**Kick-off: chess-playing robot arm for the home**

A consumer brand wants a tabletop opponent for people who play alone but want real men on a real board. We make it under contract, 20,000 a year. It is a mid-priced product sold as a gift: cost matters in every piece, but it must not feel like a toy.

**What it does**
- Moves its own men, captures included, on squares of at least 20 mm, with room beside the board for captured men.
- Notices the player's moves by itself. The player confirms from his own side, without reaching past the arm.
- Shows the game on a screen of at least 5 inches, and speaks.
- Finishes any move without a capture in 10 s, from rest to rest.
- Sets a man down within 2 mm of the square's centre.
- Carries 20 g.

**Size and supply**
- At rest, board included and leads excluded: at most 450 mm wide, 370 mm deep and 280 mm high.
- At most 2.8 kg with men and power bank.
- Runs from a USB Type-C adapter or power bank giving 12 V, 3 A (36 W).
- Robot and board part without tools for packing, and go back together in the same position.

**Use and abuse**
- Dry rooms, ordinary tables, children about. One game a day of 40 robot moves, for three years, with no upkeep by the owner.
- With its base held, it survives 20 N pressed down on the end of the arm, and 20 N pushed backward on its top.
- Standing free, it must not tip when somebody presses 20 N down on the arm over the squares or the captured men.

Processes and suppliers are open. Come back with a layout, the main sums, and an honest list of what is missed or untested.

**Design reasoning**

## What the board asks of the arm

I choose 23 mm squares, so the field is 184 mm and its far rank lies 245.5 mm ahead of the torso's axis. A 320 x 207 mm tray leaves 60 mm on each side of the 199 mm playing board for captured men and keys. The king is 39 mm high, so a carried man must rise over that.

The hard loads come from people. A man weighs a few grams, but a hand brings 20 N.

| Choice | Taken | Alternative | Why it loses |
|---|---|---|---|
| Moving men | Pick up from above | Magnet under the board | Two pawns on neighbouring squares leave 23 - 11.4 = 11.6 mm; a knight's base is 13.6 mm |
| Arm | Two arms joined at one picker (five-bar) | One jointed arm | Its elbow takes the whole push: 20 x 193 / 4.8 = 804 N on a bearing good for 510 N |
| Height | Lift the whole linkage | Telescoping picker | The parked picker passes 2.9 mm under the head; a 50 mm slide has no room there |
| Standing firm | Hook the robot to its tray | Ballast in the foot | About 2 kg more, which breaks the mass limit |

## Two arms that fold past each other

The shoulders stand 62 mm either side of the axis. Upper arms of 140 mm and forearms of 193 mm reach 333 mm; the farthest square is 284 mm from the opposite shoulder. Both shoulder motors ride on the lift beam, so the arms carry only the grip motor.

Parked, upper arm and forearm include 22 degrees. Straight arms 21 mm wide would overlap for 10.5 / tan 11.1 = 54 mm from the elbow. Bending the upper arm to the rear opens the angle there to 61 degrees and cuts the overlap to 18 mm, which a short half lap takes. The arms park 1.5 degrees short of the straight pose, so the picker always sets off toward the board.

With the push shared by two arms, each elbow bearing takes 10 x 193 / 4.8 = 402 N, or about 430 N with the arm's own weight, of 510 N.

## Driving without slop

**Shoulders.** A 380:1 gearmotor gives 0.12 N m, and a 17:51 gear pair makes that 0.36 N m. Each shoulder moves roughly 0.15 kg at 0.14 m; reaching 120 degrees/s in 0.1 s takes 0.06 N m. The gear pair's 0.06 mm of play at 12.75 mm radius would be 0.66 mm at the elbow, and the gearbox adds more. A torsion spring of 12 to 56 N mm brings the teeth to one flank as the arm settles, so about 0.12 N m is needed of 0.35 rated. A Hall switch sets home.

**Lift.** Beam, arms and picker weigh about 5.5 N; the screw drive is rated at 20 N and 60 mm/s. Unpowered, that weight turns the 2 mm lead with only 5.5 x 2 / 6.28 = 1.8 N mm, which the motor's friction is to hold; its drag has to be measured, and a brake added if it falls short. On the way down the weight already helps, so the controller sets a lower current limit there than for lifting, and the lift is to back off when it stalls. The beam runs on two 8 mm rods. A push over rank 1 tilts each bushing with 20 x 245.5 / 2 = 2.5 N m plus the arms' weight; a long bushing takes 4.3 N m.

**Grip.** A cam opens three fingers and springs shut them, so the springs cap the force at about 1.1 N a finger. Opening takes 3 x 10 N x (1.26 + 0.14 x 7) mm = 67 N mm of 120. The motor stands inside the wrist: its 12 mm can fits the 12.4 mm bore of a 15 mm spigot. The tips reach 14.4 mm from the axis, leaving 8.6 mm to the next man's centre.

## Keeping it on its feet

The foot's front pads lie 101 mm ahead of the axis. A push over rank 1 tips with 20 x 144.5 = 2890 N mm, while the robot's roughly 14 N holds with 14 x 65 = 910. So the base plate grows two 18 mm tongues that reach under the tray, each ending in a toe bent up 18 degrees over a ledge. Robot and tray then stand as one on the tray's front pads, 253 to 257 mm ahead, beyond the load. Two 5.9 mm pins in a 6 mm hole and slot fix the position. The tray is pushed home by hand and lifted at the rear to free it.

## Seeing, showing, confirming

The face leans forward 11 degrees, so a camera in its brow sees the board above a 5.5 inch display. A grid of magnetic sensors would not tell a knight from a bishop. The keys sit in the tray at the player's right. The processor's heat goes into a black spreader plate behind a vented rear wall.

## What each piece is made of

At 20,000 a year moulds, dies and press tools pay. Skins are moulded and drafted; seats that set the geometry are machined afterwards.

| Pieces | Material | Process and what it asks |
|---|---|---|
| Foot, torso, head, pods, hoods, arm skins, picker collar, tray, playing board, key caps, lead clamps, men | ABS | Injection moulding; housings and skins mostly 1.3 to 2 mm thick, draft |
| Column, beam, arm cores, picker frame | Aluminium A380 | Die casting; bores cored, then machined |
| Base plate | Steel DC01, zinc plated | Stamping; toes bent in one stroke |
| Neck bracket, motor plate, steel sheet | Galvanised DX51D | Stamping |
| Heat spreader | Aluminium 5052-H32 | Stamping, black anodised |
| Posts, pins, pinions | Stainless 303 | Turning; pinions hobbed |
| Shoulder wheels | Brass C360 | Turning, hobbing |
| Grip cam | Steel 42CrMo4 | Metal injection moulding |
| Fingers | PA6-GF30 | Injection moulding |
| Finger tips, key mat | Silicone | Rubber moulding |
| Face lens | PC | Injection moulding |
| Springs | Spring steel | Coiling |
| Circuit boards | FR4 | Etched and reflowed |

Motors, bearings, rods, bushings, display, camera, speaker, processor module, magnets and fasteners are bought.

## Leads that ride with the lift

Five flat leads, 0.2 mm thick, hang in rolling loops between the torso's board and the beam, clamped at both ends. The grip's lead goes on through the hollow shoulder post and elbow pin, inside nylon sleeves, so no wire shows on the arms.

## Building and opening it

Column, lift motor and rods go on the base plate, then foot shell, beam and neck bracket. The torso's rear brings its board with the flat leads latched. Upper arms follow, then the torso's front, forearms, picker, head and tray. Arm covers and the tray bottom unscrew from below, and the face from the rear; the left forearm's cover comes off only once the picker is out.

## Check against the brief

- **Squares, screen:** met; 23 mm, 5.5 inch.
- **Captured men:** room not shown for all 30 that a game can take. In two columns at the squares' pitch the arm reaches 2 x 8 = 16 places in the left 60 mm strip and 2 x 5 = 10 in the right one, which is shared with keys and spare queens; closer places within reach have to be laid out.
- **Noticing moves:** to be tested. The parked picker hides d8 and e8, so the arms must swing aside for a second look.
- **Confirming, speech:** met; enter key at the player's side, 3 W speaker.
- **10 s a move:** met by calculation for a single man. Four full swings at 1.3 s, four strokes at 0.78 s and two grips at 0.3 s make 8.9 s, and 0.1 s of ramps on each swing and stroke brings that to 9.7 s. Castling and promotion move two men and miss it: six swings, eight strokes and four grips take up to 6 x 1.4 + 8 x 0.88 + 4 x 0.3 = 16.6 s. Would the buyer accept 17 s for these two?
- **2 mm placing:** to be tested, after the camera has mapped each robot's squares.
- **20 g:** met by calculation. The lone finger's 1.1 N is balanced by 0.67 N on each of the other two; at a friction of 0.5 they hold 1.2 N, against 0.5 N of load and board magnet.
- **Size at rest:** met; 407 x 329 x 252 mm of 450 x 370 x 280, without the power bank beside it. An elbow can swing 113 mm behind the axis, so it wants free space there.
- **Mass:** met as drawn; 2.5 of 2.8 kg with men and power bank.
- **36 W:** met by calculation; 12 V x (2.0 A for the motors + 0.8 A for the head) = 34 W with every motor at its current limit. The small loads of tray and motion board come on top, but lift and grip stand still while the shoulders turn, which frees 12 W.
- **Parting without tools:** met; tray and leads come off by hand, and the pins' 0.1 mm of play brings rank 1 back within 2 x (0.05 + 0.1 x 165.5 / 60) = 0.65 mm of where it was.
- **Three years:** to be tested. 44,000 moves at about 10 s are some 120 hours, which made me accept brushed motors.
- **Children about:** open. A pawn is small enough to swallow and holds a magnet, so the men must be judged by EN 71-1, with weaker magnets if they exceed its flux limit. The pinch between the folding arms has to be measured.
- **20 N on the arm, base held:** to be tested. Over rank 1 the elbow bearings and bushings pass by calculation; the shoulder bearings take about 10 x 253 / 11.2 = 226 N each there, and they and the corners are still open: the push's split between the arms must be worked out, and bigger bearings fitted if it overloads these.
- **20 N on the head, base held:** the rods pass by calculation, with 42 MPa against 300 or more for shaft steel. The bracket's 128 MPa isn't shown to pass, as DX51D has no guaranteed yield strength; S250GD, with 250 MPa, must replace it. The moulded screw bosses are to be tested.
- **Tipping:** over the squares it should hold, but the tray flexes and the robot leans an estimated 3 to 5 degrees; to be tested. Over the captured men it is missed: the tray twists too far, and the foot must be held. Before release the steel base plate must reach on to pads of its own under all four corners of the tray, so that the push no longer goes through the tray; its section has to be worked out, within the 0.3 kg still free. With steel under its front the tray can no longer be tilted out of the toes, so these must go, and it then lifts straight off its pins.
- **Cost:** not costed; quotes are needed before tools are ordered.

Two more weak spots: open tips pass a neighbouring knight by an estimated 0.9 mm, though he may stand 2 mm off centre, so they must become slimmer or open less; and at its lifting limit the lift would press down with 35 N at its peak, plus the weight it carries. How low the limit on the way down must be has to be tested before release, and it and the backing off must be proved with a hand in the way. The model doesn't have the change to the base plate yet: its plate still ends in the two toes under the tray.

design.py (build123d, millimetres) builds the pieces and their assembly, and ends with product, the parts list, where each made piece names the folder of its shop programs. Its other words: bodies: what moves as one, the first standing still; joins: how the copies of a body hold; joints: a tree, each at 0 in the pose drawn; stops: copies that meet at the end of a range; loops: pins that close a linkage; couples: gears, screws, belts and cables; followers: pushed along until they touch; springs: their two ends; cables: drawn only; order: each copy with the way it comes from, and how far; show: about six seconds of the product at work; beside: lies by the product; bends: pressed aside as the other moves; yearly: how many are made in a year; spec: the ratings, loads, sizes and flows of such a product; drives: what moves each axis; tools: tool points with their payload; unit: two parts of one bought reducer or screw. Part 1 of 4:

FILE: design.py
"""Tabletop chess robot: a five-bar arm on a lift, a three-finger picker, a screen head, and its board and men."""

import math
from functools import cache

from build123d import *


# ---- General
WALL = 2.0  # housings
THIN = 1.5  # arm shells
RIB = 1.1
DRAFT = 1.5
PIN_DRAFT = 0.5
PLAY = 0.2  # between mouldings
PILOT, CLEAR, BOSS = 1.7, 2.6, 4.6  # for ST2.2 thread-forming screws
WELL, SEAT = 4.8, 1.5  # recess for a screw's head, and the floor under it
CUP = WELL + 2 * 1.3
LEAD_IN = 0.3
GATE_FLAT = 0.15  # the land where a die casting's gate is trimmed off
PAD = 1.0  # rubber feet

# ---- Linkage. Everything that the lift carries has z = 0 at the arms' underside.
ARM_Z = 117
STROKE = 50
SHOULDER_X = 62
UPPER, FOREARM = 140, 193  # pivot to pivot
PARK_BEND = 1.5  # each forearm stops this far short of the straight, singular pose; the chest keeps the picker from passing it
SWING = (-88, 68)  # right shoulder from the parked pose
ELBOW_X = FOREARM * math.cos(math.radians(PARK_BEND))
PARK = math.degrees(math.acos((ELBOW_X - SHOULDER_X) / UPPER))
ELBOW_Y = -UPPER * math.sin(math.radians(PARK))
WRIST_Y = ELBOW_Y - FOREARM * math.sin(math.radians(PARK_BEND))

# ---- Arms
ARM_HALF, ARM_HIGH, ARM_EDGE = 10.5, 19, 3
WRIST_HALF = 9.5  # the back of a forearm tapers to this, so that the wrist can fold
KNEE_LEG, KNEE_ANGLE, KNEE_RADIUS = 88, 45, 24  # the upper arm's bend
HUB_RADIUS, HUB_TOP = 13.6, 16.8  # under the hood
LAP_Z, LAP_GAP = 9, 0.4  # the elbow's half lap
LAP_OUTER, LAP_INNER = 9, 25.5  # where its slanted wall meets the two sides
LIP, LIP_HIGH = 1.1, 1.3
UPPER_SCREWS = (0.27, 0.51, 0.75)  # along the centre line
FOREARM_SCREWS = (38, 98, 156)
UPPER_HALF, CORE_HALF, CORE_WALL, ELBOW_BOSS = 7.6, 6.6, 1.8, 16.8
UPPER_WEB, UPPER_RIBS = 3.3, 15
TONGUE = (28, 14.6, 2)  # the upper core is thicker where it carries the elbow pin: length, width, underside
BRACES, BRACE_THICK, BRACE_TOP = (0.03, 0.06, 14), 1.2, 12.4  # start and pitch along the centre line, and count
CABLE_HOLE, CABLE_HOLE_AT = 4.6, 0.81
THINNED = 1  # the skin over and under the elbow pin, where the flat lead turns
KNUCKLE_RADIUS, KNUCKLE_FLARE, KNUCKLE_EDGE, KNUCKLE_BLEND = 14.3, 48, 2, 5
LEFT_KNUCKLE, RIGHT_KNUCKLE = (25, 25.5), (23.5, 31.5)  # length from the wrist, top
KNUCKLE_SEAM = 7.5
CAP_ROOT = 2.4  # the wall that carries the right knuckle's cap
WRIST_FOLD = 44  # least angle between the forearms

# ---- Pivots: bore, outside, width, flange, flange thickness of each pair of bearings
SHOULDER_BEARING, SHOULDER_SPAN = (8, 12, 3.5, 13.6, 0.8), (-5.3, 9.4)
ELBOW_BEARING, ELBOW_SPAN = (7, 14, 3.5, 16, 1), (6.6, 14.9)  # ball rows 4.8 apart: a push on the picker loads each with 430 N of its 510
WRIST_BEARING, WRIST_SPAN = (15, 21, 4, 23, 0.8), (9.2, 22)
WAVE, COLLAR_STEP = 0.4, 0.5  # fitted wave washer, and the step under an inner ring
POST_SHANK, POST_FOOT, POST_BORE = 7, -15, 4.4
PIN_SHANK, PIN_TIGHT = 10, 0.02  # a light press with retaining compound, so that the casting stays elastic
POST_CLIP, PIN_CLIP = (7, 14, 0.9, 0.95, 1.7), (6.7, 9.5, 0.8, 0.9, 1)  # DIN 6799 and DIN 471: groove, outside, thickness, groove's width, land beyond it
SLEEVE, SLEEVE_PROUD, WEB_BUSH = (3.8, 4.3), 0.2, 9  # nylon sleeves line the grip lead's way and stand past the steel's rims; the length of the one in the web
TIGHT, BEARING_FIT, BOND = 0.03, 0.01, 0.03  # press fits, bearing seats, and the gap for retaining compound
SKIRT, SKIRT_FLAT = 16, 7.3  # the wheel's seat on the upper arm's hub

# ---- Shoulder drive
MODULE, PINION_TEETH, WHEEL_TEETH, BACKLASH = 0.5, 17, 51, 0.03
GEAR_Z, GEAR_WIDTH = -5.3, 3
MESH_ANGLE, MOTOR_ANGLE = 33, -6  # where the pinion stands round the wheel, and how the motor lies under the shelf
SIDE_GEARBOX, GEARBOX_NOSE, GEARBOX_PILOT, GEARBOX_SCREWS = (18, 10, 12), 6, 5, ((4.2, -3.2), (-10, 3.2))  # the nose reaches past the output shaft
N20_CAN, ENCODER = 15, 3.5  # lengths
MOTOR_SHAFT, SHAFT_FLAT = 3, 1
BIAS_WIRE, BIAS_PITCH, BIAS_TURNS, BIAS_WOUND = 0.8, 0.9, 4, 130  # a torsion spring keeps the teeth on one flank: 37 N mm when parked, 12 at the front of the swing
BIAS_LEG, BIAS_BEND, BIAS_HOLE = (9.3, 1.8), 1, 1.6  # a leg's distance from the axis and its reach into its hole
HOME_RADIUS, HOME_FACE = 25, 1.7  # the arm's magnet, and the Hall switch that it passes; the encoder counts from there
SENSOR_BOARD, SENSOR_AT, SENSOR_SCREWS, SENSOR_Z = (16, 11), (84, -2), ((78.8, 0.9), (78.8, -4.9)), -4

# ---- Shoulder beam and lift
SHELF_X, SHELF_END, SHELF_Z, SHELF_TOP, SHELF_HALF, SHELF_CORNER, KEEL_Z = 45.6, 83, -10, -8, 17.5, 5, -14
RISER_X, RISER_HALF, RISER_WALL, RISER_LEAN = 43.2, 5.5, 4.3, 2
BLADE, BLADE_DRAFT, BLADE_Z, BEAM_TOP, BEAM_PLATE = 3.8, 1.2, -3, 12, 2.5
ROD_X, ROD_D, ROD_Z, ROD_TOP = 10, 8, 27, 137
BUSHING, BUSHING_Z, BUSHING_GROOVE = (15, 45), -25.5, (5, 1.1)  # LM8LUU, good for 4.3 N m of tilt each; its grooves' distance from the ends, and width
CIRCLIP_15 = (14.3, 18.6, 1.0)  # DIN 471: groove, outside, thickness
MOTOR_D, MOTOR_PILOT, MOTOR_SCREWS, LIFT_MOTOR_LENGTH = 20, 7, 7.5, 28
SCREW_Y, SCREW_D, SCREW_LEAD, SCREW_TOP = -13, 5, 2, 135.5
NUT_D, NUT_SCREWS, NUT_FLANGE = 8, 7, 2.5
HOME_MAGNET, HOME_Y = (4, 2), 10.5
POD_SCREW, HOOD_PEG, LID_SCREW = (47.7, -13.5), (47.7, 13.5), (76, -10.5)
CABLE_WAY = (47.5, 8.2)
FLAT_LEAD, LOOP_X = 0.2, 22.5  # the thickness of the flat leads, 3.5 wide at most, and where they hang in their rolling loops
CLAMP, CLAMP_REACH, CLAMP_GAP = (9.5, 4.6, 2), 5, 0.3  # from its screw to the leads; the gap is less than two leads are thick

# ---- Pods and hoods
POD_X, POD_END, POD_HALF = 43, 97, 23
POD_TOP, POD_BOTTOM, POD_TAPER, POD_EDGE, POD_WALL = -2, -29.5, 11, 11, 1.8
LID_TOP = -0.4
HOOD_X, HOOD_RADIUS, HOOD_WINDOW, HOOD_WALL = 43.4, 18.5, 50.6, 1.3

# ---- Picker
COLLAR_D, COLLAR_BOTTOM, COLLAR_WALL, COLLAR_EDGE = 50, -13, 1.8, 3
FRAME_Z, FRAME_TOP, LUG_TOP = -3.4, -0.3, 3.5
LUG_SCREW = (21, 3.2)
LUG_DOWELS, DOWEL, DOWEL_PLAY = ((16.6, -4.6), (20.5, -7.8)), (2, 8), 0.02  # ISO 2338 m6, tight in H7; they set the link's length
SPIGOT_BASE, SPIGOT_TOP, SPIGOT_BORE = 19.6, 25, 12.4
N20 = (10, 12, 9)  # the gearbox
N20_SCREWS, PLATE_SCREWS, MOTOR_PLATE = 4.5, 12.5, (32, 8.4, 1.2)
COLLAR_SCREWS = (17.5, (0, 112, 248))  # they only clamp: the cam's pilot centres the collar
INDICATOR, INDICATOR_AT = 1.8, (-2.2, -6.1)  # x and z on the collar's front
FINGER_ANGLES = (35, 180, 325)
FINGER_PIVOT, FINGER_THICK, TRUNNION = (13, -4.5), 4.2, (2, 7.8)  # radius and height
FINGER_INNER, FINGER_WAIST, FINGER_OUTER = 9, 13.2, 17
TIP_OUTER = 14.4
FINGER_STEP, TIP_TOP, TIP_END = -23, -41, -51.5
TIP_WIDTH, THUMB_WIDTH, THUMB_ROOT, THUMB_VEE = 6, 9, 9.4, 22  # the lone finger's tip is a wide V that centres a man
TANG, TANG_NECK, TANG_THICK = (10.2, 12.6, -49), (0.4, 3), 2.6  # the neck's depth and length; the tip snaps into it
CAM_RADIUS, CAM_FALL, CAM_Z, CAM_WIDTH, CAM_HUB = 7, 0.022, -11.7, 2, (6.4, 5.4)  # greased; the fall is in mm a degree
CAM_LOBE, CAM_PILOT = (-52, 13), (5, 1.2, 0.1)  # a lobe's two ends in degrees; the pilot's diameter, length and play
CAM_LUG, CAM_LUG_ANGLE, STOP_RIB = (10.2, 2.6), 90, (3.6, 2)  # the lug's reach and width; it meets a rib at each end of the range, and the grip is homed on the open one
FOLLOWER = (7.1, -10.8)  # radius and height of the nose that rides on the cam
GRIP = (-4, 36)  # degrees of the cam: 19 to 7 mm between the tips
SPRING_D, SPRING_WIRE, SPRING_COILS, SPRING_FREE, SPRING_ENDS, SPRING_Z = 3.4, 0.5, 6, 11.4, (14.5, 22.9), -9.4

# ---- Foot
FOOT_ROWS = [(PAD, 60.5, 38), (11.5, 60.2, 37.7), (12.7, 59.6, 37.3), (50.5, 23.3, 22.7), (52.5, 22.3, 21.8), (56.6, 22.1, 21.6)]  # z, half width, corner
FOOT_ROOM = [(0, 58.52, 36.02), (11.2, 58.2, 35.7), (49.3, 21.6, 21.1), (52.2, 20.3, 19.8), (58, 20.1, 19.6)]
BASE, BASE_CORNER, BASE_THICK, BASE_SCREW = 116.2, 35.6, 3, 40
BASE_TOP = PAD + BASE_THICK
FOOT_PADS = ((22.5, 52.5), (52.5, 22.5), (52.5, -22.5), (30, -101))
DOCK_X, DOCK_WIDTH, DOCK_END = 30, 18, -108  # two tongues of the base plate reach under the tray and carry the front pads
DOCK_Y, DOCK_HOLE, DOCK_PLAY, DOCK_POINT = -80, 6, 0.1, (2.4, 2.1)  # the tray's pins drop into them; a point's diameter and length
DOCK_FIND = 2.5  # how far off the tray may be put down
TOE, TOE_ANGLE, TOE_BEND, TOE_CORNER = 13, 18, 3, 4  # past its flat end each tongue is bent up into a toe, which lies over a ledge of the tray
COLUMN_D, COLUMN_HIGH, COLUMN_WALL, COLUMN_ROOF = 57, 36, 2.5, 3
SOCKET_D, COLUMN_LUGS, COLUMN_LUG_ANGLE = 12.6, 32.5, 105
INLET_Z, INLET_SCREWS = 5, ((12, 50), (50, 12))
INLET_OUTLINE = [(-12, 57.6), (22, 57.6), (22, 49), (49, 22), (57.6, 22), (57.6, -12), (38, -12), (38, 4), (4, 38), (-12, 38)]
USB_SHELL, USB_PLUG = (8.94, 7.3, 3.26), (12, 6.2)  # USB Type-C receptacle, and a plug's overmould
USB_MOUTH = 58.4

# ---- Torso: z, half width, half depth
TORSO_ROWS = [(56.8, 22, 22), (60.8, 28.2, 23.8), (67, 34.2, 25.7), (76, 38.2, 27.1), (88, 40.2, 27.8), (106, 41.6, 28), (128, 42.4, 28), (154, 43, 28)]
TORSO_FULL = 2.7  # 2 would be an ellipse
TORSO_TOP, TORSO_SPIGOT = 151.4, (39.6, 54.8)
SLOT_HALF, SLOT_Z = 2.3, (62.5, 147)
NECK_WINDOW = (44, 11)
TORSO_SCREW = (32, 145)
MIC_Z, MIC = 71, (4, 1.5)
MOTION_BOARD, MOTION_Z, MOTION_Y, MOTION_SCREWS, MOTION_CLAMP_Y = (58, 52), 109, 18.6, [(-22.5, 22), (11.5, 22)], -7
BRACKET_THICK, BRACKET_Y, BRACKET_HALF, BRACKET_TOP = 2, 7, 20, 175
NECK_SCREW_X, NECK_SCREW_Z = 13.5, (162.5, 171)
BRACKET_GAP = (7.5, 6, 144)  # half widths at top and floor, and the floor, of the way for the leads

# ---- Head. Its pieces have z toward the player and y up, from the middle of the face.
HEAD_Y, HEAD_Z, HEAD_TILT = -54, 201.3, 11
HEAD_HALF, HEAD_BULGE, HEAD_CORNER = (80, 50.4), 1.6, 21
HEAD_DEPTH, HEAD_DRAFT, HEAD_EDGE = 76, 3, 17
RIM, RIM_DEPTH, LENS_SEAT = 2.6, 2.6, 0.9
LENS_EDGE, LENS_CROWN, BROW = 1.1, (8, 1.2), (46, 42)  # the border rises to the face over that width and height; the flat in front of the camera, at its top and foot
VENT, VENT_AT = (28, 3), (-7.5, -32)
REAR_VENT, REAR_VENT_GRID, REAR_VENT_Y = (12, 2), (4, 42, 17, 2), 1  # pitches and counts
HEAD_SCREWS, HEAD_WELL, FACE_BOSS = (56, 30), 5.6, 12
DISPLAY, DISPLAY_V = (129, 71, 2.6), -4  # 5.5 inch panel, active area 121.8 x 68.5
CAMERA_V, CAMERA_DEPTH, CAMERA_DIP, CAMERA_SCREW, CAMERA_SEAT = 41, 2.75, 57, (10, 41.5), -1  # aimed at the middle of the board
MAIN_BOARD, MAIN_Y, MAIN_Z, MAIN_SCREWS = (92, 56), 7, -66, (42, 20)
MODULE_SIZE, THERMAL_PAD, THERMAL_GAP = (30, 30, 3.2), 1.5, 1  # the pad is squeezed into the gap under the spreader
ANTENNA, ANTENNA_AT, COAX = (35, 9, 0.2), (17, -32), 1.13  # y and z on the inside of the right wall, away from all metal; its lead
SPREADER, SPREADER_CORNER, SPREADER_SCREW = (112, 38, 1.5), 8, 51
SPEAKER, SPEAKER_AT, SPEAKER_SCREW = (12, 18, 36), (-68.5, -52), 13

# ---- Tray and playing board, about the middle of the field
FIELD_Y, PITCH = -165, 23
TRAY, TRAY_CORNER, TRAY_TOP, TRAY_EDGE, TRAY_FLOOR = (320, 207), 12, 14.5, 0.8, 1.8
BOARD_WIDTH, BOARD_THICK, BOARD_EDGE = 199, 4, 2.5
GRID_LINE = (0.8, 0.25)
STEEL, STEEL_FLOAT = (192.4, 189.4, 0.5), 0.1  # it lies loose under the board's skin, so that warmth bows neither
BOARD_SCREWS, BOARD_BOSS_HOLE = (80, 97.3), 5.4  # the playing board's bosses pass freely through the tray, whose channel and ribs locate it
TRAY_SCREWS = ((109, -95), (151, -93), (150, -15), (150, 93), (135, 40))
TRAY_PADS = ((135, -92), (135, 88), (45, -88), (50, 80))
TRAY_RIBS = ((-50, 0, 50), (-35, 35))
LEDGE, LEDGE_NOSE = (DOCK_WIDTH + 3, 10.5, 2.5), 1.2  # width, length and thickness; it slopes to its nose as the toe does
DOCK_RIBS, DOCK_WINDOW, SHUT_OFF = DOCK_WIDTH + 6.5, 1.5, 3  # the pitch of the two ribs that carry a ledge; how far the window over it passes the nose, and its draft
KEYS = {"pad": (29, 16.2, [(131, -57.5)]), "enter": (20, 15.6, [(131, -86.5)]), "small": (9, 15.3, [(113.5, -36), (148.5, -36)])}  # diameter, top, places
KEY_WALL, KEY_Z, MAT_Z, KEY_TRAVEL = 1.2, 11.45, 8.3, 0.8
PAD_PIVOT = (2.4, 0.4)  # the post that the pad key rocks on, and its gap; it lands before opposite switches can both close
KEYPAD_Z, KEYPAD_SCREWS, TRAY_USB_X = 5.5, ((110.5, -77), (151.5, -77), (131, -31), (118, 86)), 118
KEYPAD_OUTLINE = [(117, -99), (145, -99), (145, -86), (156, -82), (156, -25), (128, -20), (128, 100.6), (108, 100.6), (106, -25), (106, -82), (117, -88)]

# ---- Men: the turned outline (r, z) from the base up; three numbers are a bead of that height
FELT, MAN_MAGNET, MAN_PLUG = (10.5, 0.5), (8, 1.5), (9.2, 1)  # the plug is welded in under the magnet
MEN = {
    "pawn": [(5.7, 0), (5.7, 1.5), (4.9, 3.2), (3.7, 5.4), (4.6, 6.4, 1.4), (3.1, 7.6), (2.1, 12.6), (3.5, 13.5, 1.2), (2.1, 14.9), (3.5, 17.8), (2.6, 20.4), (0, 21.6)],
    "rook": [(6.9, 0), (6.9, 1.6), (6, 3.8), (4.7, 5.6), (5.3, 6.6, 1.4), (4.1, 7.8), (3.1, 17), (4.2, 18.4), (4.4, 22.5), (0, 22.5)],
    "knight": [(6.8, 0), (6.8, 1.6), (6.1, 3.4), (5, 6.2), (5.6, 7.3, 1.4), (4.6, 8.4), (0, 8.6)],
    "bishop": [(7.5, 0), (7.5, 2), (6.7, 4.2), (5.2, 6), (5.8, 7.3, 1.6), (4.3, 8.8), (2.9, 15.4), (4.3, 16.4, 1.2), (2.7, 18), (3.3, 19.4, 1), (2.7, 20.6), (3.9, 23.8), (1, 28), (1.2, 28.9), (0, 30)],
    "queen": [(8.2, 0), (8.2, 2), (7.3, 4.4), (5.7, 6.4), (6.3, 7.7, 1.6), (5, 9), (3.8, 13.8), (5.2, 14.7, 1.2), (3.5, 16), (3.3, 18.6), (4.2, 19.5, 1), (3, 21.4), (3.5, 22.8, 1), (3, 24.2), (4.8, 29.2), (4.6, 30), (1.3, 31.1), (1, 32.2), (0.4, 33), (0, 33)],
    "king": [(9.1, 0), (9.1, 2), (8, 4.6), (6, 7.6), (6.7, 9.3, 1.8), (4.9, 10.8), (3.4, 18.6), (5.1, 19.7, 1.2), (3.3, 21), (3.1, 22.6), (4.1, 23.5, 1), (2.7, 25.4), (3.3, 27.2, 1.2), (2, 28.6), (0, 29.6)],
}
MAN_CORES = {  # the hollow above the magnet
    "pawn": [(2.5, 2.5), (1.9, 5), (0.9, 12.5), (0.8, 18.5)],
    "rook": [(3, 2.5), (2.4, 6), (1.2, 17), (1.1, 18.6)],
    "knight": [(3.1, 2.5), (2.6, 6), (1.2, 12), (0.9, 18)],
    "bishop": [(3.3, 2.5), (3, 6), (1.3, 15), (1, 25)],
    "queen": [(3.5, 2.5), (3.3, 6), (1.8, 14), (1.2, 28)],
    "king": [(3.6, 2.5), (3.4, 7), (1.6, 18), (1.1, 26.5)],
}
QUEEN_POINTS, QUEEN_NOTCH, QUEEN_RIM = 8, (1.3, 28.5), 29.2  # a notch's width and floor
KNIGHT_NECK = [(8, -0.2, 4.7, 3.7), (12, -1, 4.7, 3.1), (17, -2.3, 3.8, 2.7), (21.5, -2, 3.8, 2.4), (24.5, -1.2, 3, 2.1), (26.3, -0.6, 1.2, 1)]  # z, x, half length, half width
KNIGHT_HEAD = [(-2, 1.6, 1.2), (0, 3.3, 2.4), (3, 3.1, 2.3), (6.5, 2, 1.7), (8.4, 1.9, 1.6), (9.2, 1, 0.9)]  # along the muzzle, half height, half width
KNIGHT_EYE, KNIGHT_DROOP = (-0.5, 23), 36
KNIGHT_MANE = [(-4, 9), (-6.2, 15), (-6.3, 21.5), (-4.4, 26), (-1, 27)]
KING_CROSS = [(1.3, 28.5), (1.2, 31.6), (4.2, 30.4), (5.1, 32.8), (4.2, 35.2), (1.1, 34.2), (2.2, 37.6), (0, 39.2)]
BACK_RANK = ("rook", "knight", "bishop", "queen", "king", "bishop", "knight", "rook")
SPARE_QUEENS = {"White": (140, 15), "Black": (141.5, -8)}

# ---- Supply
POWER_BANK, BANK_AT, BANK_ANGLE = (140, 68, 25), (274, 146), -27
BANK_BUTTON, BANK_BUTTON_X, BANK_CAP, BANK_SEAM = (15, 6), -54, 3, 0.5  # the end caps lie that far inside the outline

# ---- Boards: thickness, and sockets as x, y, angle on each board
PCB, SMALL_PCB = 1.6, 1.0
GH_PITCH, GH_SOCKET, GH_PLUG = 1.25, (3.25, 4, 4.25), (1.25, 4.7, 3.4)  # JST GH, side entry: the widths beyond the ways, and how far the plug reaches toward -Y
FFC_PITCH, FFC_SOCKET = 0.5, (7.3, 4.5, 2)  # zero-force socket for a flat lead, which leaves toward -Y
WAYS = {"Power": 8, "Link": 7, "Lift": 6, "Microphone": 3, "Speaker": 2, "Motor": 6, "Sensor": 4}  # no plug fits the socket of another kind
INLET_SOCKET = (25.4, 32.6, -45)
MOTION_SOCKETS = {"J1": (-11, -22.5, 0), "J2": (-8.8, 22.5, 180), "J3": (11, -22.5, 0), "J4": (LOOP_X, 1, 0), "J5": (-LOOP_X, 1, 0), "J6": (LOOP_X, 21, 0), "J7": (LOOP_X, 11, 0), "J8": (-LOOP_X, 11, 0)}
SENSOR_SOCKET = (-2.9, 0, 0)
MAIN_SOCKETS = {"J1": (0, -24, 0), "J3": (-28, -24, 0), "J4": (28, -24, 0)}
MAIN_RIBBONS, RIBBON_SOCKET = {"J5": (-22, 22.5, 180), "J6": (0, 22.5, 180)}, (14, 5.6, 2)
ANTENNA_SOCKET, COAX_SOCKET = (21.5, 2.4, 0), (3, 3, 2.5)  # U.FL with its plug


# ======================================================================== Features


def run(height, angle=DRAFT):
    """How far a face with that draft leans over that height."""
    return abs(height) * math.tan(math.radians(angle))


def polar(radius, angle, centre=(0, 0)):
    return (centre[0] + radius * math.cos(math.radians(angle)), centre[1] + radius * math.sin(math.radians(angle)))


def both(x, y):
    return [(-x, y), (x, y)]


def four(x, y):
    return both(x, -y) + both(x, y)


def post(d, z0, z1, at=(0, 0), draft=0.0):
    """A round boss or hole along Z: d across at z0, narrowing by the draft toward z1."""
    plane = Plane((*at, z0), x_dir=(1, 0, 0), z_dir=(0, 0, math.copysign(1, z1 - z0)))
    if draft:
        return Solid.make_cone(d / 2, d / 2 - run(z1 - z0, draft), abs(z1 - z0), plane)
    return Solid.make_cylinder(d / 2, abs(z1 - z0), plane)


def slab(outline, z0, z1, draft=0.0, edge=0.0):
    """The outline at z0, extruded to z1; it narrows by the draft, and its far edge is rounded."""
    face = outline if outline.normal_at().Z > 0 else -outline
    with BuildPart() as body:
        extrude(face, abs(z1 - z0), taper=draft)
        if edge:
            fillet(body.faces().sort_by(Axis.Z)[-1].edges(), edge)
    solid = body.solid() if z1 > z0 else body.solid().mirror(Plane.XY)
    return solid.translate((0, 0, z0))


def rect(width, height, radius=0.0, at=(0, 0), angle=0):
    with BuildSketch() as sketch:
        with Locations(at):
            RectangleRounded(width, height, radius, rotation=angle) if radius else Rectangle(width, height, rotation=angle)
    return sketch.face()


def oval(length, width, at=(0, 0), angle=0):
    with BuildSketch() as sketch:
        with Locations(at):
            SlotOverall(length, width, rotation=angle)
    return sketch.face()


def shape(points, radius=0.0):
    """A polygon that faces up, whichever way round its corners are given."""
    area = sum(a[0] * b[1] - a[1] * b[0] for a, b in zip(points, [*points[1:], points[0]]))
    with BuildSketch() as sketch:
        with BuildLine():
            Polyline(*(points if area > 0 else points[::-1]), close=True)
        make_face()
        if radius:
            fillet(sketch.vertices(), radius)
    return sketch.face()


def block(x0, x1, y0, y1, z0, z1):
    return Solid.make_box(x1 - x0, y1 - y0, z1 - z0, Plane((x0, y0, z0)))


def turned(points):
    """The outline (r, z) revolved about Z."""
    with BuildPart() as body:
        revolve(Plane.XZ * shape(points), Axis.Z)
    return body.solid()


def bore(d, z0, z1, at=(0, 0), below=0.0, above=LEAD_IN):
    """A machined hole from z0 up to z1, with a lead-in at the ends that something goes in by."""
    r = d / 2
    low, high = [(r + below, z0)] * bool(below) + [(r, z0 + below)], [(r, z1 - above)] + [(r + above, z1)] * bool(above)
    return turned([(0, z0), *low, *high, (0, z1)]).translate((*at, 0))


def cut(*tools):
    add(tools, mode=Mode.SUBTRACT)


def screw_cup(at, floor, top):
    """A boss that rises from a floor to top, and the well under it that takes the screw's head."""
    way = math.copysign(1, top - floor)
    add(post(CUP + 2 * run(top - floor, 1), floor + way * 0.5, top, at, 1))
    cut(screw_well(at, floor, top), post(CLEAR, floor, top + way, at))


def screw_well(at, floor, top):
    way = math.copysign(1, top - floor)
    return post(WELL, top - way * SEAT, floor - way * 3, at, -1)


def screw_boss(at, root, end, depth, d=BOSS):
    """A boss from its root to its end, with a pilot hole of that depth."""
    add(post(d, end, root, at, -PIN_DRAFT))
    cut(post(PILOT, end, end + math.copysign(depth, root - end), at, PIN_DRAFT))


def gear_outline(teeth):
    """Involute spur teeth of 20 degrees, the first on +X."""
    pitch, pressure = MODULE * teeth / 2, math.radians(20)
    base, root, tip = pitch * math.cos(pressure), pitch - 1.25 * MODULE, pitch + MODULE

    def half(radius):
        roll = math.acos(min(base / radius, 1))
        return math.degrees((math.pi * MODULE / 2 - BACKLASH) / (2 * pitch) + math.tan(pressure) - pressure - math.tan(roll) + roll)

    start = max(root, base)
    flank = (start, (start + tip) / 2, tip)
    edges = []
    for k in range(teeth):
        middle = 360 * k / teeth
        up, down = [polar(r, middle - half(r)) for r in flank], [polar(r, middle + half(r)) for r in flank[::-1]]
        edges += [Edge.make_three_point_arc(*up), Edge.make_line(up[-1], down[0]), Edge.make_three_point_arc(*down)]
        following = middle + 360 / teeth - half(start)
        gap = [down[-1], *[polar(root, angle) for angle in (middle + half(start), following) if root < start], polar(start, following)]
        edges += [Edge.make_line(a, b) for a, b in zip(gap, gap[1:])]
    return Face(Wire(edges))


def d_shape(d, flat):
    """A round with one flat, which faces -X at that distance from the axis."""
    with BuildSketch() as sketch:
        Circle(d / 2)
        with Locations((-flat - d / 2, 0)):
            Rectangle(d, d, mode=Mode.SUBTRACT)
    return sketch.face()


def mirrored(piece):
    with BuildPart() as other:
        add(piece)
        mirror(about=Plane.XZ, mode=Mode.REPLACE)
    return other.part


# ======================================================================== Foot


def foot_skin(rows):
    return Solid.make_loft([rect(2 * half, 2 * half, corner).outer_wire().translate((0, 0, z)) for z, half, corner in rows], ruled=True)


def foot_ports():
    """Notches for the supply plug at the rear, the tray's plug on the right, and the base plate's tongues in front."""
    top = INLET_Z + SMALL_PCB + USB_SHELL[2] / 2 + USB_PLUG[1] / 2 + PLAY
    plugs = [slab(rect(10, USB_PLUG[0] + 1.2, 0, polar(62, angle), angle), 0, top, DRAFT) for angle in (0, 90)]
    return plugs + [slab(rect(DOCK_WIDTH + 2, 12, 0, at), 0, BASE_TOP + PLAY, DRAFT) for at in both(DOCK_X, -BASE / 2)]


def make_foot_shell():
    with BuildPart() as foot:
        add(foot_skin(FOOT_ROWS))
        cut(foot_skin(FOOT_ROOM))
        with BuildPart() as bosses:
            add([post(7.6, BASE_TOP, 30, at, -1) for at in four(BASE_SCREW, BASE_SCREW)])
            add([post(BOSS, INLET_Z + SMALL_PCB, 30, at, -PIN_DRAFT) for at in INLET_SCREWS])
            add(foot_skin([(z - 1.2, half - 0.3, corner - 0.3) for z, half, corner in FOOT_ROWS]), mode=Mode.INTERSECT)
        cut(*[post(4, BASE_TOP, BASE_TOP + 5, at) for at in four(BASE_SCREW, BASE_SCREW)])  # for heat-set inserts
        cut(*[post(3.8, BASE_TOP + 5, 18, at, 1) for at in four(BASE_SCREW, BASE_SCREW)])
        cut(*[post(PILOT, INLET_Z + SMALL_PCB, 17, at, PIN_DRAFT) for at in INLET_SCREWS])
        cut(*foot_ports())
    return foot.part


COLUMN_SCREWS = [polar(COLUMN_LUGS, COLUMN_LUG_ANGLE + 120 * k) for k in range(3)]
INLET_HEAD_ROOM = 6
COUNTERSINK = 6.8  # for ISO 10642 M3


DOCK_SLOT = DOCK_HOLE + 1  # the right pin only stops the tray from turning
TOE_AXIS = Axis((0, DOCK_END, BASE_THICK + TOE_BEND), (-1, 0, 0))


def base_corners(end=DOCK_END, tip=0):
    """The plate's flat outline with its two tongues as far as end, as x, y and the corner's radius."""
    half, inner, outer, turn = BASE / 2, DOCK_X - DOCK_WIDTH / 2, DOCK_X + DOCK_WIDTH / 2, 58
    knee = BASE_CORNER - half - run(BASE_CORNER, turn / 2)
    right = [(inner, -half, 2), (inner, end, tip), (outer, end, tip), (outer, knee - run(half - outer, 90 - turn), 2), (half, knee, BASE_CORNER), (half, half, BASE_CORNER)]
    return right + [(-x, y, radius) for x, y, radius in right[::-1]]


def toes():
    """The tongues' ends: a bend and a straight tip on each."""
    with BuildPart() as ends:
        with BuildSketch(Plane.XZ.offset(-DOCK_END)):
            with Locations(*both(DOCK_X, BASE_THICK / 2)):
                Rectangle(DOCK_WIDTH, BASE_THICK)
        revolve(axis=TOE_AXIS, revolution_arc=TOE_ANGLE)
        with BuildSketch(mode=Mode.PRIVATE) as tips:
            with Locations(*both(DOCK_X, DOCK_END - TOE / 2)):
                Rectangle(DOCK_WIDTH, TOE)
            fillet(tips.vertices().group_by(Axis.Y)[0], TOE_CORNER)
        extrude(tips.sketch.rotate(TOE_AXIS, TOE_ANGLE), BASE_THICK)
    return ends.part


def make_base_plate():
    with BuildPart() as plate:
        with BuildSketch() as outline:
            add(shape([(x, y) for x, y, _ in base_corners()]))
            for x, y, radius in base_corners():
                if radius:
                    fillet(outline.vertices().sort_by_distance((x, y, 0))[0], radius)
        extrude(amount=BASE_THICK)
        add(toes())
        cut(post(DOCK_HOLE, 0, BASE_THICK, (-DOCK_X, DOCK_Y)), slab(oval(DOCK_SLOT, DOCK_HOLE, (DOCK_X, DOCK_Y)), 0, BASE_THICK))
        cut(*[post(INLET_HEAD_ROOM, 0, BASE_THICK, at) for at in INLET_SCREWS])
        for at in four(BASE_SCREW, BASE_SCREW) + COLUMN_SCREWS:
            cut(post(3.4, 0, BASE_THICK, at), post(COUNTERSINK, 0, (COUNTERSINK - 3.4) / 2, at, 45))
    return plate.part


RODS = both(ROD_X, 0)
LIFT_MOTOR_SCREWS = both(MOTOR_SCREWS, SCREW_Y)
COLUMN_LUG, GATE_PAD, REAMER_STOP = 5.3, (11, 2), 0.5


def column_room(grow=0.0):
    return slab(Face(Wire.make_circle(COLUMN_D / 2 - COLUMN_WALL + grow)), 0, COLUMN_HIGH - COLUMN_ROOF + grow, 2, 1.5)


def column_windows():
    """Ways for the leads: out of the inlet board's side, and up through the roof."""
    return slab(rect(12, 14, 0, polar(COLUMN_D / 2 - 1, 45), 45), -1, 16, 3), slab(oval(18, 8.6, (0, 12.5)), COLUMN_HIGH - COLUMN_ROOF - 1, COLUMN_HIGH + 1, 3)


def column_casting():
    with BuildPart() as column:
        add(slab(Face(Wire.make_circle(COLUMN_D / 2)), 0, COLUMN_HIGH, 2, 3))
        add([slab(oval(17, 9, polar(COLUMN_LUGS - 4, COLUMN_LUG_ANGLE + 120 * k), COLUMN_LUG_ANGLE + 120 * k), 0, COLUMN_LUG, 3) for k in range(3)])
        add(slab(rect(*GATE_PAD, 0, (0, (GATE_PAD[1] - COLUMN_D) / 2)), 0, GATE_PAD[1], DRAFT))
        cut(column_room(), *column_windows())
        for at in RODS:
            add(post(SOCKET_D, COLUMN_HIGH - 1, ROD_Z - BASE_TOP - 2.5, at, DRAFT))
            cut(post(ROD_D - 1, COLUMN_HIGH, ROD_Z - BASE_TOP + 0.4, at, 2))
    return column.part


def make_column():
    with BuildPart() as column:
        add(column_casting())
        for at in RODS:
            cut(bore(ROD_D - TIGHT, ROD_Z - BASE_TOP + REAMER_STOP, COLUMN_HIGH, at), post(ROD_D - 0.3, ROD_Z - BASE_TOP, COLUMN_HIGH, at))
        cut(*[post(2.4, COLUMN_HIGH - COLUMN_ROOF, COLUMN_HIGH, at) for at in LIFT_MOTOR_SCREWS])
        cut(*[post(3, 0, COLUMN_LUG, at) for at in COLUMN_SCREWS])  # M3
        cut(bore(MOTOR_PILOT + 0.1, COLUMN_HIGH - COLUMN_ROOF, COLUMN_HIGH, (0, SCREW_Y)))
    return column.part


# ======================================================================== Torso
# Its shells have y up from the table and z toward the player; side is 1 for the front one and -1 for the rear.


def torso_section(y, half, depth, power, side, past):
    """Half a superellipse that leans in from the seam by the draft."""
    turns = [math.pi * k / 200 for k in range(201)]
    rises = [math.sin(t) ** (2 / power) if 0 < t < 3.14 else 0 for t in turns]
    curve = Wire.make_polygon([((half - run(depth * r, 2)) * math.copysign(abs(math.cos(t)) ** (2 / power), math.cos(t)), y, side * ((depth + past) * r - past)) for t, r in zip(turns, rises)], close=False)
    points = [curve @ (k / 14) for k in range(15)]
    ends = [Vector(-run(1, 2), 0, way * side) * (curve.length / 14) for way in (1, -1)]
    return Wire([Edge.make_spline(points, ends, parameters=list(range(15)), scale=False), Edge.make_line(points[-1], points[0])])


@cache
def torso_skin(side, inset=0.0):
    """Half the torso's body; with an inset, the room inside it, which runs past the seam."""
    flank, chest = (Edge.make_spline([(row[k], row[0]) for row in TORSO_ROWS]) for k in (1, 2))
    sections = []
    for k in range(17):
        point, way = flank @ (k / 16), flank % (k / 16)
        share = min(range(201), key=lambda i: abs((chest @ (i / 200)).Y - point.Y)) / 200
        wide, deep = inset / way.Y, inset / (chest % share).Y
        power = TORSO_FULL - (TORSO_FULL - 2) * math.exp(-k / 3)
        sections.append(torso_section(point.Y, point.X - wide, (chest @ share).X - max(deep, wide * (1 - k / 3)), power, side, 0.5 if inset else 0))
    roof = Plane((0, TORSO_TOP - inset, 0), z_dir=(0, 1, side * run(1, 1)))
    return Solid.make_loft(sections).split(roof, Keep.BOTTOM)


def torso_slot(side):
    return block(-60, 60, *SLOT_Z, *sorted((-side, side * SLOT_HALF)))


def torso_neck(side):
    return slab(rect(NECK_WINDOW[0], 8, 0, (0, TORSO_TOP)), -side, side * NECK_WINDOW[1], 2)


def torso_spigot(d, y0, y1):
    return Solid.make_cylinder(d / 2, y1 - y0, Plane((0, y0, 0), x_dir=(1, 0, 0), z_dir=(0, 1, 0)))


def torso_half(side):
    with BuildPart() as half:
        add(torso_skin(side))
        add(torso_spigot(TORSO_SPIGOT[0], TORSO_SPIGOT[1], TORSO_ROWS[0][0] + 1).split(Plane.XY, Keep.TOP if side > 0 else Keep.BOTTOM))
        cut(torso_skin(side, WALL))
        cut(torso_spigot(TORSO_SPIGOT[0] - 2 * THIN, TORSO_SPIGOT[1] - 1, TORSO_ROWS[0][0] + 2))
        cut(torso_slot(side), torso_neck(side))
    return half.part


MIC_SEAT = 23.2


def make_torso_front():
    with BuildPart() as front:
        add(torso_half(1))
        with BuildPart() as bosses:
            for x, y in both(*TORSO_SCREW):
                add([post(4, -BRACKET_Y, 30, (x, y), -PIN_DRAFT), slab(rect(RIB + 0.4, 8, 0, (x, y + 4)), 30, 1, PIN_DRAFT)])
            add(post(MIC[0] + 2.6, MIC_SEAT - MIC[1], 30, (0, MIC_Z), -1))
            add(torso_skin(1, WALL / 2).fuse(block(-38, 38, 140, 149, -10, 1)), mode=Mode.INTERSECT)
        cut(*[post(PILOT, -BRACKET_Y, 3, at, PIN_DRAFT) for at in both(*TORSO_SCREW)])
        cut(post(MIC[0] + 0.1, MIC_SEAT - MIC[1], MIC_SEAT, (0, MIC_Z)), post(1.2, MIC_SEAT, 30, (0, MIC_Z), -1))
    return front.part


TORSO_SEAT = -BRACKET_Y - BRACKET_THICK
MOTION_CLAMPS = both(LOOP_X - CLAMP_REACH, MOTION_CLAMP_Y)
MOTION_HOLES = [(x, MOTION_Z + y) for x, y in MOTION_SCREWS + MOTION_CLAMPS]
MOTION_PILOTS = (5.5, 7.1, 6.5, 6.5)  # each is cored down to the curved wall


def make_torso_rear():
    with BuildPart() as rear:
        add(torso_half(-1))
        with BuildPart() as bosses:
            add([post(CUP, TORSO_SEAT, -30, at, -1) for at in both(*TORSO_SCREW)])
            add([slab(rect(RIB + 0.4, 6, 0, (x, y + 5)), -30, TORSO_SEAT - 1, PIN_DRAFT) for x, y in both(*TORSO_SCREW)])
            add([post(BOSS, -MOTION_Y, -30, at, -PIN_DRAFT) for at in MOTION_HOLES])
            add(torso_skin(-1, WALL / 2), mode=Mode.INTERSECT)
        for at in both(*TORSO_SCREW):
            cut(screw_well(at, -28, TORSO_SEAT), post(CLEAR, TORSO_SEAT + 1, -20, at))
        cut(*[post(PILOT, -MOTION_Y, -MOTION_Y - depth, at, PIN_DRAFT) for at, depth in zip(MOTION_HOLES, MOTION_PILOTS)])
    return rear.part


BRACKET_FRONT, BRACKET_EAR = -6.5, (36.5, 141.4, 148.6)


def bracket_leg_outline():
    """The upright leg as x and height above the rods, from the end of the bend up."""
    tip, low, high = BRACKET_EAR
    right = [(BRACKET_HALF, 2 * BRACKET_THICK), (BRACKET_HALF, low - ROD_TOP), (tip, low - ROD_TOP), (tip, high - ROD_TOP), (BRACKET_HALF, high - ROD_TOP), (BRACKET_HALF, BRACKET_TOP - ROD_TOP)]
    right += [(BRACKET_GAP[0], BRACKET_TOP - ROD_TOP), (BRACKET_GAP[1], BRACKET_GAP[2] - ROD_TOP)]
    return right + [(-x, z) for x, z in right[::-1]]


NECK_SCREWS = [at for z in NECK_SCREW_Z for at in both(NECK_SCREW_X, z)]
BRACKET_HOLES = [(x, z - ROD_TOP) for x, z in both(*TORSO_SCREW) + NECK_SCREWS]


def make_neck_bracket():
    t = BRACKET_THICK
    with BuildPart() as bracket:
        with BuildSketch(Plane.YZ):
            with Locations(((BRACKET_FRONT + BRACKET_Y - t) / 2, t / 2)):
                Rectangle(BRACKET_Y - t - BRACKET_FRONT, t)
            with BuildSketch(Plane.YZ, mode=Mode.PRIVATE) as bend:
                with Locations((BRACKET_Y - t, 2 * t)):
                    Circle(2 * t)
                    Circle(t, mode=Mode.SUBTRACT)
                    Rectangle(2 * t, 2 * t, align=(Align.MIN, Align.MAX), mode=Mode.INTERSECT)
            add(bend.sketch_local)
        extrude(amount=BRACKET_HALF, both=True)
        with BuildSketch(Plane.XZ.offset(-BRACKET_Y - t)) as leg:
            add(shape(bracket_leg_outline()))
            fillet(leg.vertices().filter_by(lambda v: v.Y > 2 * t + 2 or abs(v.X) > BRACKET_HALF + 1), 1)
            with Locations(*BRACKET_HOLES):
                Circle(CLEAR / 2, mode=Mode.SUBTRACT)
        extrude(amount=t, dir=(0, -1, 0))
        cut(*[post(4.3, 0, t, at) for at in RODS])
    return bracket.part


# ======================================================================== Shoulder beam, pods and hoods


def turned_round(points):
    """Places on the right shoulder, and the same places on the left one, half a turn away."""
    return [*points, *[(-x, -y) for x, y in points]]


POD_SCREWS = [POD_SCREW, LID_SCREW]
MOTOR_AT = polar(MODULE * (PINION_TEETH + WHEEL_TEETH) / 2, MESH_ANGLE, (SHOULDER_X, 0))
MOTOR_FRAME = Pos(*MOTOR_AT, SHELF_Z) * Rot(0, 0, MOTOR_ANGLE)
SHOULDER_MOTOR_SCREWS = [tuple((MOTOR_FRAME * Pos(x, y)).position)[:2] for x, y in GEARBOX_SCREWS]
MOTOR_BOSS_TOP, MOTOR_SLOT = SHELF_Z + 4, 12  # the motor slides out sideways with its pinion on
BIAS_ANCHOR = (SHOULDER_X + BIAS_LEG[0], 0)
POST_SEAT = SHOULDER_SPAN[0] - COLLAR_STEP
NUT_HOLES, BLADE_CLAMPS = both(NUT_SCREWS, SCREW_Y), both(LOOP_X, -CLAMP_REACH)
ROD_BOSS = (19, -7, BUSHING_Z + BUSHING[1] - sum(BUSHING_GROOVE))  # each bushing hangs on its top by a circlip, and is bonded


def pod_outline(half, end, start=0.0):
    """Straight from x = start, and round at the outer end."""
    with BuildSketch() as sketch:
        with BuildLine():
            Polyline((end - half, half), (start, half), (start, -half), (end - half, -half))
            ThreePointArc((end - half, -half), (end, 0), (end - half, half))
        make_face()
    return sketch.face()


def riser_plane():
    """The inner face of the right riser, along which the die's parting steps down."""
    return Plane((RISER_X, 0, BEAM_TOP), z_dir=(1, 0, run(1, RISER_LEAN)))


def shelf_casting():
    """The right shelf, with its riser, the boss of its post, and the keel that ties the two together."""
    rim = [(SHELF_X, SHELF_HALF), (SHELF_END - SHELF_CORNER, SHELF_HALF), (SHELF_END, SHELF_HALF - SHELF_CORNER)]
    with BuildPart() as shelf:
        add(slab(shape(rim + [(x, -y) for x, y in rim[::-1]], 1), SHELF_Z, SHELF_TOP, 3))
        cut(*[slab(oval(12, 3.8, (CABLE_WAY[0] - 3.5, y)), SHELF_TOP + 1, SHELF_Z - 1, 3) for y in (-CABLE_WAY[1], CABLE_WAY[1])])
        reach = RISER_X + RISER_WALL + run(BEAM_TOP - SHELF_Z, RISER_LEAN)
        add(slab(rect(2 * (reach - 40), 2 * RISER_HALF, 0.8, (40, 0)), SHELF_Z, BEAM_TOP, RISER_LEAN))
        add(slab(rect(2 * (SHOULDER_X - 40), 2 * RISER_HALF, 0, (40, 0)), SHELF_Z, KEEL_Z, RISER_LEAN))
        split(bisect_by=riser_plane())
        add([post(11.4, SHELF_Z, POST_FOOT, (SHOULDER_X, 0), 2), post(11.4, SHELF_TOP, POST_SEAT, (SHOULDER_X, 0), 3)])
        add([post(BOSS, SHELF_TOP, MOTOR_BOSS_TOP, at, 3) for at in SHOULDER_MOTOR_SCREWS] + [post(BOSS, SHELF_TOP, SENSOR_Z - SMALL_PCB, at, 3) for at in SENSOR_SCREWS])
        cut(post(POST_SHANK - 1.6, SHELF_Z, POST_FOOT - 1, (SHOULDER_X, 0), -2.5), post(POST_SHANK - 1.6, SHELF_Z, POST_SEAT + 1, (SHOULDER_X, 0), -3))
    return shelf.part


def beam_casting():
    with BuildPart() as beam:
        add(slab(rect(2 * RISER_X + 2.4, BLADE), BEAM_TOP, BLADE_Z, BLADE_DRAFT))
        right = [(10, SCREW_Y - 6), (16, -9), (LOOP_X + 3, -8), (36, -2.2), (36, 2.2), (16, 2.2), (ROD_X, 8), (4, 8), (3.5, HOME_Y + 3.5)]
        add(slab(shape(right + [(-x, y) for x, y in right[::-1]], 1), BEAM_TOP, BEAM_TOP - BEAM_PLATE - 1, 3))
        add([post(5, BEAM_TOP - 1, BEAM_TOP - 5, at, 3) for at in NUT_HOLES + BLADE_CLAMPS])
        add(slab(rect(ROD_X, 9), BEAM_TOP, ROD_BOSS[1], DRAFT))
        for at in RODS:
            add([post(ROD_BOSS[0], BEAM_TOP, z, at, DRAFT) for z in ROD_BOSS[1:]])
            cut(*[post(BUSHING[0] - 1.9, BEAM_TOP, z, at, -2) for z in (ROD_BOSS[1] - 1, ROD_BOSS[2] + 1)])
        add([shelf_casting(), shelf_casting().rotate(Axis.Z, 180)])
        cut(post(HOME_MAGNET[0] + 0.1, BEAM_TOP - HOME_MAGNET[1], BEAM_TOP, (0, HOME_Y), -3))
    return beam.part

def make_shoulder_beam():
    slot = slab(oval(MOTOR_SLOT + GEARBOX_PILOT, GEARBOX_PILOT, (0, MOTOR_SLOT / 2), 90), 0, SHELF_TOP - SHELF_Z).moved(MOTOR_FRAME)
    with BuildPart() as beam:
        add(beam_casting())
        cut(*[bore(BUSHING[0] + BOND, ROD_BOSS[1], ROD_BOSS[2], at) for at in RODS])
        cut(*[bore(POST_SHANK, POST_FOOT, POST_SEAT, at) for at in both(SHOULDER_X, 0)])
        cut(slot, slot.rotate(Axis.Z, 180), bore(NUT_D + 0.1, 5, BEAM_TOP, (0, SCREW_Y)))
        cut(*[post(2.4, SHELF_Z, SHELF_TOP, at) for at in turned_round(POD_SCREWS)], *[post(BIAS_HOLE, SHELF_Z, SHELF_TOP, at) for at in turned_round([BIAS_ANCHOR])])
        cut(*[post(2, 5, BEAM_TOP, at) for at in NUT_HOLES + BLADE_CLAMPS], *[post(2, SHELF_Z, SENSOR_Z, at) for at in turned_round([*SENSOR_SCREWS, *SHOULDER_MOTOR_SCREWS])])  # M2
    return beam.part


def make_lead_clamp():
    """Its screw is at the origin, and its toe, at +X, presses the flat leads down."""
    length, width, thick = CLAMP
    with BuildPart() as clamp:
        add(slab(rect(length, width, 1, ((length - width) / 2, 0)), thick, 0, DRAFT))
        cut(post(CLEAR, 0, thick), block(CLAMP_REACH - 2.4, length, -width, width, 0, CLAMP_GAP))
    return clamp.part


@cache
def pod_skin(inset=0.0):
    body = slab(pod_outline(POD_HALF - inset, POD_END - inset), POD_TOP, POD_BOTTOM + inset, POD_TAPER, POD_EDGE - inset)
    return body.split(Plane((POD_X + inset, 0, POD_TOP), z_dir=(1, 0, run(1, 1))))


def riser_notch(z0, z1):
    """The way for the beam's riser through the wall of a pod or hood."""
    return slab(rect(6, 2 * RISER_HALF + 1, 0, (POD_X, 0)), z0, z1, 1)


def pod_notch():
    return riser_notch(POD_TOP + 1, KEEL_Z - 0.5)


def make_pod():
    with BuildPart() as pod:
        add(pod_skin())
        cut(pod_skin(POD_WALL), pod_notch())
        with BuildPart() as bosses:
            x, y = POD_SCREW
            add([slab(rect(20, 20, CUP / 2 + 0.4, (x + CUP / 2 + 0.4 - 10, y + CUP / 2 + 0.4 - 10)), POD_BOTTOM, SHELF_Z, 1), post(CUP, SHELF_Z, POD_BOTTOM, LID_SCREW, -1)])
            add(pod_skin(POD_WALL / 2), mode=Mode.INTERSECT)
        for at in POD_SCREWS:
            cut(screw_well(at, POD_BOTTOM, SHELF_Z), post(CLEAR, POD_BOTTOM, SHELF_Z + 1, at))
    return pod.part


def make_pod_lid():
    lip = POD_WALL + PLAY + run(LIP_HIGH, POD_TAPER)
    with BuildPart() as lid:
        add(slab(pod_outline(POD_HALF, POD_END, POD_X), POD_TOP, LID_TOP, DRAFT, 1))
        add(slab(pod_outline(POD_HALF - lip, POD_END - lip, POD_X + 10), POD_TOP, POD_TOP - LIP_HIGH, DRAFT))
        cut(slab(pod_outline(POD_HALF - lip - LIP, POD_END - lip - LIP, POD_X), POD_TOP, POD_TOP - 2))
        add([post(BOSS + 0.4, POD_TOP, SHELF_TOP, at, 1) for at in (POD_SCREW, HOOD_PEG)])
        screw_boss(LID_SCREW, POD_TOP + 0.5, SHELF_TOP, POD_TOP + 0.5 - SHELF_TOP)
        cut(post(MODULE * (WHEEL_TEETH + 2) + 0.8, POD_TOP - 1, 0, (SHOULDER_X, 0)), block(40, SHOULDER_X, -10.2, 10.2, POD_TOP - 1, 0))
        cut(*[post(CLEAR, 0, SHELF_TOP, at, PIN_DRAFT) for at in (POD_SCREW, HOOD_PEG)])
    return lid.part


HOOD_ROOF = HUB_TOP + LAP_GAP


def hood_skin(inset=0.0):
    roof = ARM_HIGH - inset / HOOD_WALL * (ARM_HIGH - HOOD_ROOF)
    return slab(pod_outline(HOOD_RADIUS - inset, SHOULDER_X + HOOD_RADIUS - inset, HOOD_X + inset), LID_TOP, roof, 0.6, 1.6 - inset)


def hood_windows():
    """Where the upper arm swings, and where the riser stands; the low roof there keeps the leads down on it."""
    return slab(rect(60, 60, 0, (HOOD_WINDOW + 29.7, 0)), LID_TOP - 1, HOOD_ROOF, 1), riser_notch(LID_TOP - 1, BEAM_TOP + 1.8)


def make_shoulder_hood():
    with BuildPart() as hood:
        add(hood_skin())
        cut(hood_skin(HOOD_WALL))
        add([slab(rect(RIB + 0.3, 3.6, 0, (x, y + math.copysign(2.6, y))), HOOD_ROOF + 0.5, LID_TOP + 1, PIN_DRAFT) for x, y in (POD_SCREW, HOOD_PEG)])
        add([slab(rect(2.6, width, 0, (HOOD_X + 2.1, y)), HOOD_ROOF + 0.5, LID_TOP + 1, PIN_DRAFT) for width, (_, y) in ((BOSS - 0.6, POD_SCREW), (CLEAR, HOOD_PEG))])
        screw_boss(POD_SCREW, HOOD_ROOF + 0.5, LID_TOP, 14)
        add([post(CLEAR + 0.8, LID_TOP, HOOD_ROOF + 0.5, HOOD_PEG, -PIN_DRAFT), post(CLEAR - PLAY, LID_TOP, LID_TOP - 4, HOOD_PEG, 2)])
        cut(*hood_windows())
    return hood.part


def pivot_outline(bearing, span, foot, shank, clip):
    """A hollow pivot pin as (r, z): pressed shank, collar, journal and clip groove."""
    r, hole, shank, groove, c = bearing[0] / 2, POST_BORE / 2, shank / 2, span[1] + WAVE, LEAD_IN
    collar, land, top = max(r, shank) + 0.65, groove + clip[3], groove + clip[3] + clip[4]
    return [(hole, foot + c), (hole + c, foot), (shank - c, foot), (shank, foot + c), (shank, span[0] - COLLAR_STEP), (collar, span[0] - COLLAR_STEP), (collar, span[0]), (r, span[0]), (r, groove),
            (clip[0] / 2, groove), (clip[0] / 2, land), (r, land), (r, top - c), (r - c, top), (hole + c, top), (hole, top - c)]


POST_OUTLINE = pivot_outline(SHOULDER_BEARING, SHOULDER_SPAN, POST_FOOT, POST_SHANK + TIGHT, POST_CLIP)
PIN_OUTLINE = pivot_outline(ELBOW_BEARING, ELBOW_SPAN, TONGUE[2], PIN_SHANK + PIN_TIGHT, PIN_CLIP)


def sleeve_ends(outline):
    heights = [z for _, z in outline]
    return min(heights) - SLEEVE_PROUD, max(heights) + SLEEVE_PROUD


def make_shoulder_post():
    with BuildPart() as pin:
        revolve(Plane.XZ * shape(POST_OUTLINE), Axis.Z)
    return pin.part


def make_elbow_pin():
    with BuildPart() as pin:
        revolve(Plane.XZ * shape(PIN_OUTLINE), Axis.Z)
    return pin.part


PINION_WIDTH = GEAR_WIDTH + 0.2


def make_pinion():
    with BuildPart() as pinion:
        extrude(gear_outline(PINION_TEETH), PINION_WIDTH, dir=(0, 0, 1))
        cut(slab(d_shape(MOTOR_SHAFT + BOND, SHAFT_FLAT + BOND / 2), 0, PINION_WIDTH), post(MOTOR_SHAFT + 2 * LEAD_IN, 0, 1, draft=45))
    return pinion.part


WHEEL_HUB = 23.6
WHEEL_STOP = -0.6  # the shoulder on the hub that the wheel is bonded up to
WHEEL_RECESS = (21.5, 2.5)  # room for the bias spring
WHEEL_LENGTH = WHEEL_STOP - GEAR_Z


def make_shoulder_wheel():
    with BuildPart() as wheel:
        extrude(gear_outline(WHEEL_TEETH), GEAR_WIDTH, dir=(0, 0, 1))
        add(post(WHEEL_HUB, GEAR_WIDTH, WHEEL_LENGTH))
        cut(slab(d_shape(SKIRT + BOND, SKIRT_FLAT + BOND / 2), 0, WHEEL_LENGTH), post(WHEEL_RECESS[0], 0, WHEEL_RECESS[1]))
        cut(post(SKIRT + 2 * LEAD_IN, WHEEL_LENGTH, WHEEL_RECESS[1], draft=45), post(BIAS_HOLE, 0, WHEEL_LENGTH, (-BIAS_LEG[0], 0)))
    return wheel.part


BIAS_LEAN = math.degrees(math.asin(BIAS_BEND / BIAS_LEG[0]))  # each leg stands this far round from the end of the coil
BIAS_RADIUS, BIAS_SWEEP = polar(BIAS_LEG[0], BIAS_LEAN)[0], 360 * BIAS_TURNS + 180 - PARK - 2 * BIAS_LEAN
BIAS_HIGH, BIAS_ROOM = BIAS_PITCH * BIAS_SWEEP / 360, GEAR_Z + WHEEL_RECESS[1] - SHELF_TOP
BIAS_TIPS = [(*polar(BIAS_LEG[0], -BIAS_LEAN), -BIAS_LEG[1]), (*polar(BIAS_LEG[0], BIAS_SWEEP + BIAS_LEAN), BIAS_ROOM + BIAS_LEG[1])]


def make_right_bias_spring():
    """It stands on the shelf, with one leg down in it and one up in the wheel; its coils are drawn as a plain ring."""
    low, high = (BIAS_ROOM - BIAS_HIGH - BIAS_WIRE) / 2, (BIAS_ROOM + BIAS_HIGH + BIAS_WIRE) / 2
    with BuildPart() as spring:
        add(make_ring(2 * BIAS_RADIUS - BIAS_WIRE, 2 * BIAS_RADIUS + BIAS_WIRE, low, high))
        add([post(BIAS_WIRE, z, end, (x, y)) for (x, y, z), end in zip(BIAS_TIPS, (low + BIAS_WIRE / 2, high - BIAS_WIRE / 2))])
    return spring.part


def make_left_bias_spring():
    return mirrored(make_right_bias_spring())


# ======================================================================== Upper arms
# The right one has x from the shoulder to the elbow; the left one is its mirror image.

KNEE = polar(KNEE_LEG, KNEE_ANGLE)
ELBOW = (UPPER, 0)
ELBOW_FRAME = Pos(UPPER, 0) * Rot(0, 0, math.degrees(math.atan2(KNEE[1], KNEE[0] - UPPER)))  # x back along the arm


@cache
def centre_line():
    with BuildLine() as line:
        FilletPolyline((0, 0), KNEE, ELBOW, radius=KNEE_RADIUS)
    return line.wire()


def along_upper(share, aside=0.0):
    """A place on the upper arm's centre line, or beside it."""
    point, way = centre_line() @ share, centre_line() % share
    return (point.X - aside * way.Y, point.Y + aside * way.X)
